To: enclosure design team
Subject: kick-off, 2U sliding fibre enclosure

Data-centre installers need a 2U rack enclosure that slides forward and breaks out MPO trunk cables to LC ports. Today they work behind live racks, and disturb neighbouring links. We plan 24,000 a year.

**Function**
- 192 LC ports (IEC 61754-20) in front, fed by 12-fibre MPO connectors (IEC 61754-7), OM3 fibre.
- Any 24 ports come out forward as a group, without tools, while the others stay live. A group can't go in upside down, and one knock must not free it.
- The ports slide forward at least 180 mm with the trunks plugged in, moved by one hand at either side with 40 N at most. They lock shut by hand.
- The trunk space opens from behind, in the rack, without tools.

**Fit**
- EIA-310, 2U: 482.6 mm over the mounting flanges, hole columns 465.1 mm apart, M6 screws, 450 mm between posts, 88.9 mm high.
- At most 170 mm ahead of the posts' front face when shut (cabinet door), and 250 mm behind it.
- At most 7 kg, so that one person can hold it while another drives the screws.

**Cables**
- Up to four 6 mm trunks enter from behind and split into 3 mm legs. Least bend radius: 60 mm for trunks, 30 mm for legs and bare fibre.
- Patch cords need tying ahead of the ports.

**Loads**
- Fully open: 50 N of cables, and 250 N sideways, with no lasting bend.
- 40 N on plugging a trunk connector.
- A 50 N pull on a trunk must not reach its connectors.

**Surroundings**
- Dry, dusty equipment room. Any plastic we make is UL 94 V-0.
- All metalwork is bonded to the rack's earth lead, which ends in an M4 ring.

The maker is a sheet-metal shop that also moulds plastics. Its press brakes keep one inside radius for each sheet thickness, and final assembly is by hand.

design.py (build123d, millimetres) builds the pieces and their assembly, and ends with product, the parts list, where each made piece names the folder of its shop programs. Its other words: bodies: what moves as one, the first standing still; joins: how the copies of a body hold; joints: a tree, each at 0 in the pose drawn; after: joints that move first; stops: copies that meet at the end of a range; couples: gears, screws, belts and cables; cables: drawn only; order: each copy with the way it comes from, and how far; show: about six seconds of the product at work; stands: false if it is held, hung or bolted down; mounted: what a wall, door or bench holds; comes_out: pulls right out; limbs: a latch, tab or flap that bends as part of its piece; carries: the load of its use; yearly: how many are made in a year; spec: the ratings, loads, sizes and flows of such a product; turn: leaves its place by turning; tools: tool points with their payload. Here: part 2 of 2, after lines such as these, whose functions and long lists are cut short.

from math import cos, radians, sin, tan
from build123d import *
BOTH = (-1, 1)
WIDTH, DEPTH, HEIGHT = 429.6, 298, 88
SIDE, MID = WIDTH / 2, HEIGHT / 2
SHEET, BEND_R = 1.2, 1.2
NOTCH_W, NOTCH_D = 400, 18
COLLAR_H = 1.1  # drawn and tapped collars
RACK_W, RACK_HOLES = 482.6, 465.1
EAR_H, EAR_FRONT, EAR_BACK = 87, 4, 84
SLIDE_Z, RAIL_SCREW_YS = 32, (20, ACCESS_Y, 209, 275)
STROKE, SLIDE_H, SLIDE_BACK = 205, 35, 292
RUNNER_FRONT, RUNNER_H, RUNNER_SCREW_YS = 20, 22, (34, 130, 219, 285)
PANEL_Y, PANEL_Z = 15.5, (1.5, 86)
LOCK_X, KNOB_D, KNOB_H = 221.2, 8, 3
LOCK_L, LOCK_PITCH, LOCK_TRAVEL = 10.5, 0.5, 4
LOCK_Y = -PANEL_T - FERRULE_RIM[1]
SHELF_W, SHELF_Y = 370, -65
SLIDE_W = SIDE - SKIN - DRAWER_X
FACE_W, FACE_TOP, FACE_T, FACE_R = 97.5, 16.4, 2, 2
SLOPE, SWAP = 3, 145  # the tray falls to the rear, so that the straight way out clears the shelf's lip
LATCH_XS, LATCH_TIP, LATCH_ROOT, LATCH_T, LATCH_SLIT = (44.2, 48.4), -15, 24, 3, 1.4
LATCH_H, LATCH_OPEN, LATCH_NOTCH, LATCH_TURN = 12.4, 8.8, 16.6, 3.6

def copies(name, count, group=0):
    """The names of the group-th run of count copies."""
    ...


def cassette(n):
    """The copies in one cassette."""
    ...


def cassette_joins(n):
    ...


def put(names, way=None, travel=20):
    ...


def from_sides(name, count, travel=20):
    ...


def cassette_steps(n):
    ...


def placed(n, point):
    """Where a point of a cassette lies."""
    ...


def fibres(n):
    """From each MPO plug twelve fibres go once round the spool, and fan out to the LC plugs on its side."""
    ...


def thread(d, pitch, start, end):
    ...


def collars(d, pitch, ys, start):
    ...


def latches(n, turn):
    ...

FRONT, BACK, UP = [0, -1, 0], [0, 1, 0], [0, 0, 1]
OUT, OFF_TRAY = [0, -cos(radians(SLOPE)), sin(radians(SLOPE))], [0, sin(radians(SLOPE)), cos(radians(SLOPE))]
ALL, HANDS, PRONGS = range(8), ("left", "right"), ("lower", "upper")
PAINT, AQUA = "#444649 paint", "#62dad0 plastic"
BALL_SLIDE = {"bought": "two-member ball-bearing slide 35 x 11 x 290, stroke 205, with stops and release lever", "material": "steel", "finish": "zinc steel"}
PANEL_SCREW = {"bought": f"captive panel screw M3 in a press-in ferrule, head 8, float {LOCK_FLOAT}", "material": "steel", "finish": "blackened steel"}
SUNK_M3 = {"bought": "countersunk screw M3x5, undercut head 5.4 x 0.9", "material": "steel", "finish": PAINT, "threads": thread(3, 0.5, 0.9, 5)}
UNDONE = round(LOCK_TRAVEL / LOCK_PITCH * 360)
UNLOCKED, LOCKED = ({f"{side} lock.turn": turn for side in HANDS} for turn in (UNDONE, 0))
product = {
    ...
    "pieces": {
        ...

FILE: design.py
        "LC dust cap": {"bought": "LC duplex dust cap", "material": "TPE", "finish": "white plastic", "grams": 0.4},
        "LC plug pair": {"bought": "LC duplex plug of a terminated 12-fibre OM3 fan-out", "material": "PC", "finish": "#e6dfc8 plastic", "grams": 2},
        "MPO adapter": {"bought": "MPO adapter, reduced flange", "material": "PC", "finish": "black plastic", "grams": 3},
        "MPO dust cap": {"bought": "MPO adapter dust cap", "material": "TPE", "finish": "black plastic", "grams": 0.6},

        "MPO plug": {"bought": "MPO plug with pins of a terminated 12-fibre OM3 fan-out", "material": "PC", "finish": AQUA, "grams": 3},
        "Grommet": {"bought": "blind grommet for a 25 mm hole", "material": "rubber EPDM", "finish": "black rubber", "grams": 2},
        "Ear screw": {"bought": "countersunk screw M4x6, undercut head 7.5 x 1.4", "material": "steel", "finish": PAINT, "threads": thread(4, 0.7, 1.4, 6)},
        "Ear nut": {"bought": "CLINCH M4"},
        "Rail": {**BALL_SLIDE, "grams": 125, "threads": collars(3, 0.5, RAIL_SCREW_YS, 0)},
        "Runner": {**BALL_SLIDE, "grams": 115, "threads": collars(4, 0.7, RUNNER_SCREW_YS, SLIDE_W - SHEET - COLLAR_H)},
        "Rail screw": SUNK_M3,
        "Corner screw": SUNK_M3,
        "Runner screw": {"bought": "ISO7045 M4x6"},
        "Lock ferrule": PANEL_SCREW,
        "Lock screw": {**PANEL_SCREW, "threads": thread(3, LOCK_PITCH, EAR_FRONT - LOCK_Y, LOCK_L)},
        "Lock nut": {"bought": "CLINCH M3", "finish": "blackened steel"},
        "Earth stud": {"bought": "STUD M4x10"},
        "Toothed washer": {"bought": "toothed lock washer DIN 6798 A 4.3", "material": "steel", "finish": "zinc steel"},
        "Earth nut": {"bought": "ISO4032 M4"},
        "Anchor screw": {"bought": "ISO7045 M3x5"},
        "Post": {"bought": "STANDOFF M3x6"},
    },
    "bodies": {
        "shell": ["Shell-1"],
        "drawer": ["Drawer-1", "Front panel-1", "Bay guide-1", "Back wall-1", *copies("Wall doubler", 2), *copies("Runner", 2), *copies("Runner screw", 8), *copies("Lock ferrule", 2)],
        "left lock screw": ["Lock screw-1"],
        "right lock screw": ["Lock screw-2"],
        **{f"cassette {n + 1}": cassette(n) for n in ALL},
    },
    "joins": [
        *[[plate, "Drawer-1", "weld"] for plate in ("Front panel-1", "Bay guide-1", "Back wall-1", *copies("Wall doubler", 2))],  # spot welds along each foot, in the laps at both ends and round each doubler
        *[[ferrule, "Front panel-1", "press"] for ferrule in copies("Lock ferrule", 2)],
        ["Cover-1", "Shell-1", "snap"],  # the dimples are detents, which a firm push to the rear undoes
        # Posts, stud and nuts are self-clinched: the sheet flows into a groove in each shank
        *[[post, "Shell-1", "press"] for post in (*copies("Post", 4), "Earth stud-1")],
        *[[nut, "Shell-1", "press"] for nut in copies("Ear nut", 12)],
        *[[nut, ear, "press"] for nut, ear in zip(copies("Lock nut", 2), copies("Ear", 2))],
        *[[grommet, "Shell-1", "snap"] for grommet in copies("Grommet", 4)],
        *[join for n in ALL for join in cassette_joins(n)],
    ],
    "joints": [
        {"name": "pull", "type": "slide", "on": "shell", "moves": "drawer", "at": [0, 0, SLIDE_Z], "axis": FRONT, "range": [0, STROKE], "after": UNLOCKED},
        # A lock screw follows its thread for six turns; out of its nut it spins and floats in its ferrule
        *[{"name": f"{side} lock", "type": "turn-slide", "on": "drawer", "moves": f"{side} lock screw", "at": [s * LOCK_X, 0, MID], "axis": FRONT,
           "range": {"turn": [0, UNDONE], "slide": [0, LOCK_TRAVEL]}}
          for s, side in zip(BOTH, HANDS)],
        *[{"name": f"swap {n + 1}", "type": "slide", "on": "drawer", "moves": f"cassette {n + 1}", "at": placed(n, (0, 0, 0)), "axis": OUT,
           "range": [0, SWAP], "comes_out": True, "after": latches(n, LATCH_TURN)} for n in ALL],
    ],
    "couples": [{"follows": f"{side} lock.slide", "drive": f"{side} lock.turn", "ratio": LOCK_PITCH / 360, "between": [f"Lock nut-{i + 1}", f"Lock screw-{i + 1}"]} for i, side in enumerate(HANDS)],
    "limbs": [{"name": f"{prong} latch {n + 1}", "of": f"Cassette frame-{n + 1}", "at": placed(n, (sum(LATCH_XS) / 2, LATCH_ROOT, s * (LATCH_SLIT + LATCH_T) / 2)),
               "axis": [s, 0, 0], "range": [0, LATCH_TURN],
               "box": [[LATCH_XS[0] - 0.5, LATCH_TIP - 1, min(0, s * (LATCH_NOTCH / 2 - 0.5))], [FACE_W / 2, LATCH_ROOT - 0.7, max(0, s * (LATCH_NOTCH / 2 - 0.5))]]}
              for n in ALL for s, prong in zip(BOTH, PRONGS)],
    "stops": [{"joint": "pull", "at": 0, "between": ["Front panel-1", "Shell-1"]},
              {"joint": "pull", "at": STROKE, "between": ["Runner-1", "Rail-1"]},
              *[{"joint": f"swap {n + 1}", "at": 0, "between": [f"Cassette frame-{n + 1}", "Front panel-1"]} for n in ALL]],
    "cables": [run for n in ALL for run in fibres(n)],
    "order": [
        # The steel is coated once its nuts, posts and stud are in and the drawer is welded, before anything else is fitted
        put(["Shell-1"]), *[put(copies("Ear nut", 6, i), [-s, 0, 0]) for i, s in enumerate(BOTH)], put([*copies("Post", 4), "Earth stud-1"], BACK),
        put(copies("Corner screw", 2), BACK), put(copies("Grommet", 4), BACK), put(["Toothed washer-1"], FRONT), put(["Earth nut-1"], FRONT),
        put(copies("Anchor plate", 2), FRONT), put(copies("Anchor screw", 4), FRONT),
        *[put([f"Rail-{i}", f"Runner-{i}"], [-s, 0, 0]) for i, s in enumerate(BOTH, 1)], *from_sides("Rail screw", 4),
        *[step for i, s in enumerate(BOTH, 1) for step in (
            {"group": f"ear {i}", "steps": [put([f"Ear-{i}"]), put([f"Lock nut-{i}"], BACK, 10)]}, put([f"@ear {i}"], [s, 0, 0], 30))],
        *from_sides("Ear screw", 6),
        # The ferrules are pressed into the coated drawer on the bench, with a hollow anvil behind each wing; their screws are run in once it is home
        {"group": "drawer", "steps": [put(["Drawer-1"]), put(["Front panel-1"], UP, 60), put(["Bay guide-1"], UP, 60), put(["Back wall-1"], BACK, 90), put(copies("Wall doubler", 2), BACK, 90),
                                      *[put([f"Lock ferrule-{i}", f"Lock screw-{i}"], FRONT) for i in (1, 2)]]},
        put(["@drawer"], FRONT, 310),
        *[{"put": [name], "path": [[-30 * s, 0, 0], [0, (DEPTH / 2 - y) / 10, HEIGHT]]}
          for i, s in enumerate(BOTH) for name, y in zip(copies("Runner screw", 4, i), RUNNER_SCREW_YS)],
        *[step for n in ALL for step in cassette_steps(n)],
        put(["Cover-1"], BACK, 310),
    ],
    "show": [
        {"move": UNLOCKED, "seconds": 0.7}, {"move": {"pull": STROKE}, "seconds": 1.2},
        {"move": latches(5, LATCH_TURN), "seconds": 0.3}, {"move": {"swap 6": SWAP}, "seconds": 1},
        {"move": {"swap 6": 0}, "seconds": 1}, {"move": latches(5, 0), "seconds": 0.3},
        {"move": {"pull": 0}, "seconds": 1.2}, {"move": LOCKED, "seconds": 0.7},
    ],
    "carries": [{"on": ["Drawer-1"], "newtons": 50}],  # trunks and patch cords
    "mounted": ["Ear-1", "Ear-2"],
    "stands": False,
    "spec": {
        "size": [RACK_W, DEPTH - SHELF_Y, HEIGHT], "grams": 6800,
        "loads": [{"on": "Front panel-1", "newtons": 250, "way": [1, 0, 0], "at": [NOTCH_W / 2, PANEL_Y / 2, SLIDE_Z]}],  # sideways, with the drawer right out
        "mates": [["Ear-1", "rack 19 2U"], ["LC adapter-1", "LC adapter"], ["MPO adapter-1", "MPO adapter"]],
        "swap": {"pull": OUT, "grip": "Cassette frame-6", "release": "upper latch 6", "tools": False, "undo": copies("Lock screw", 2)},
    },
}
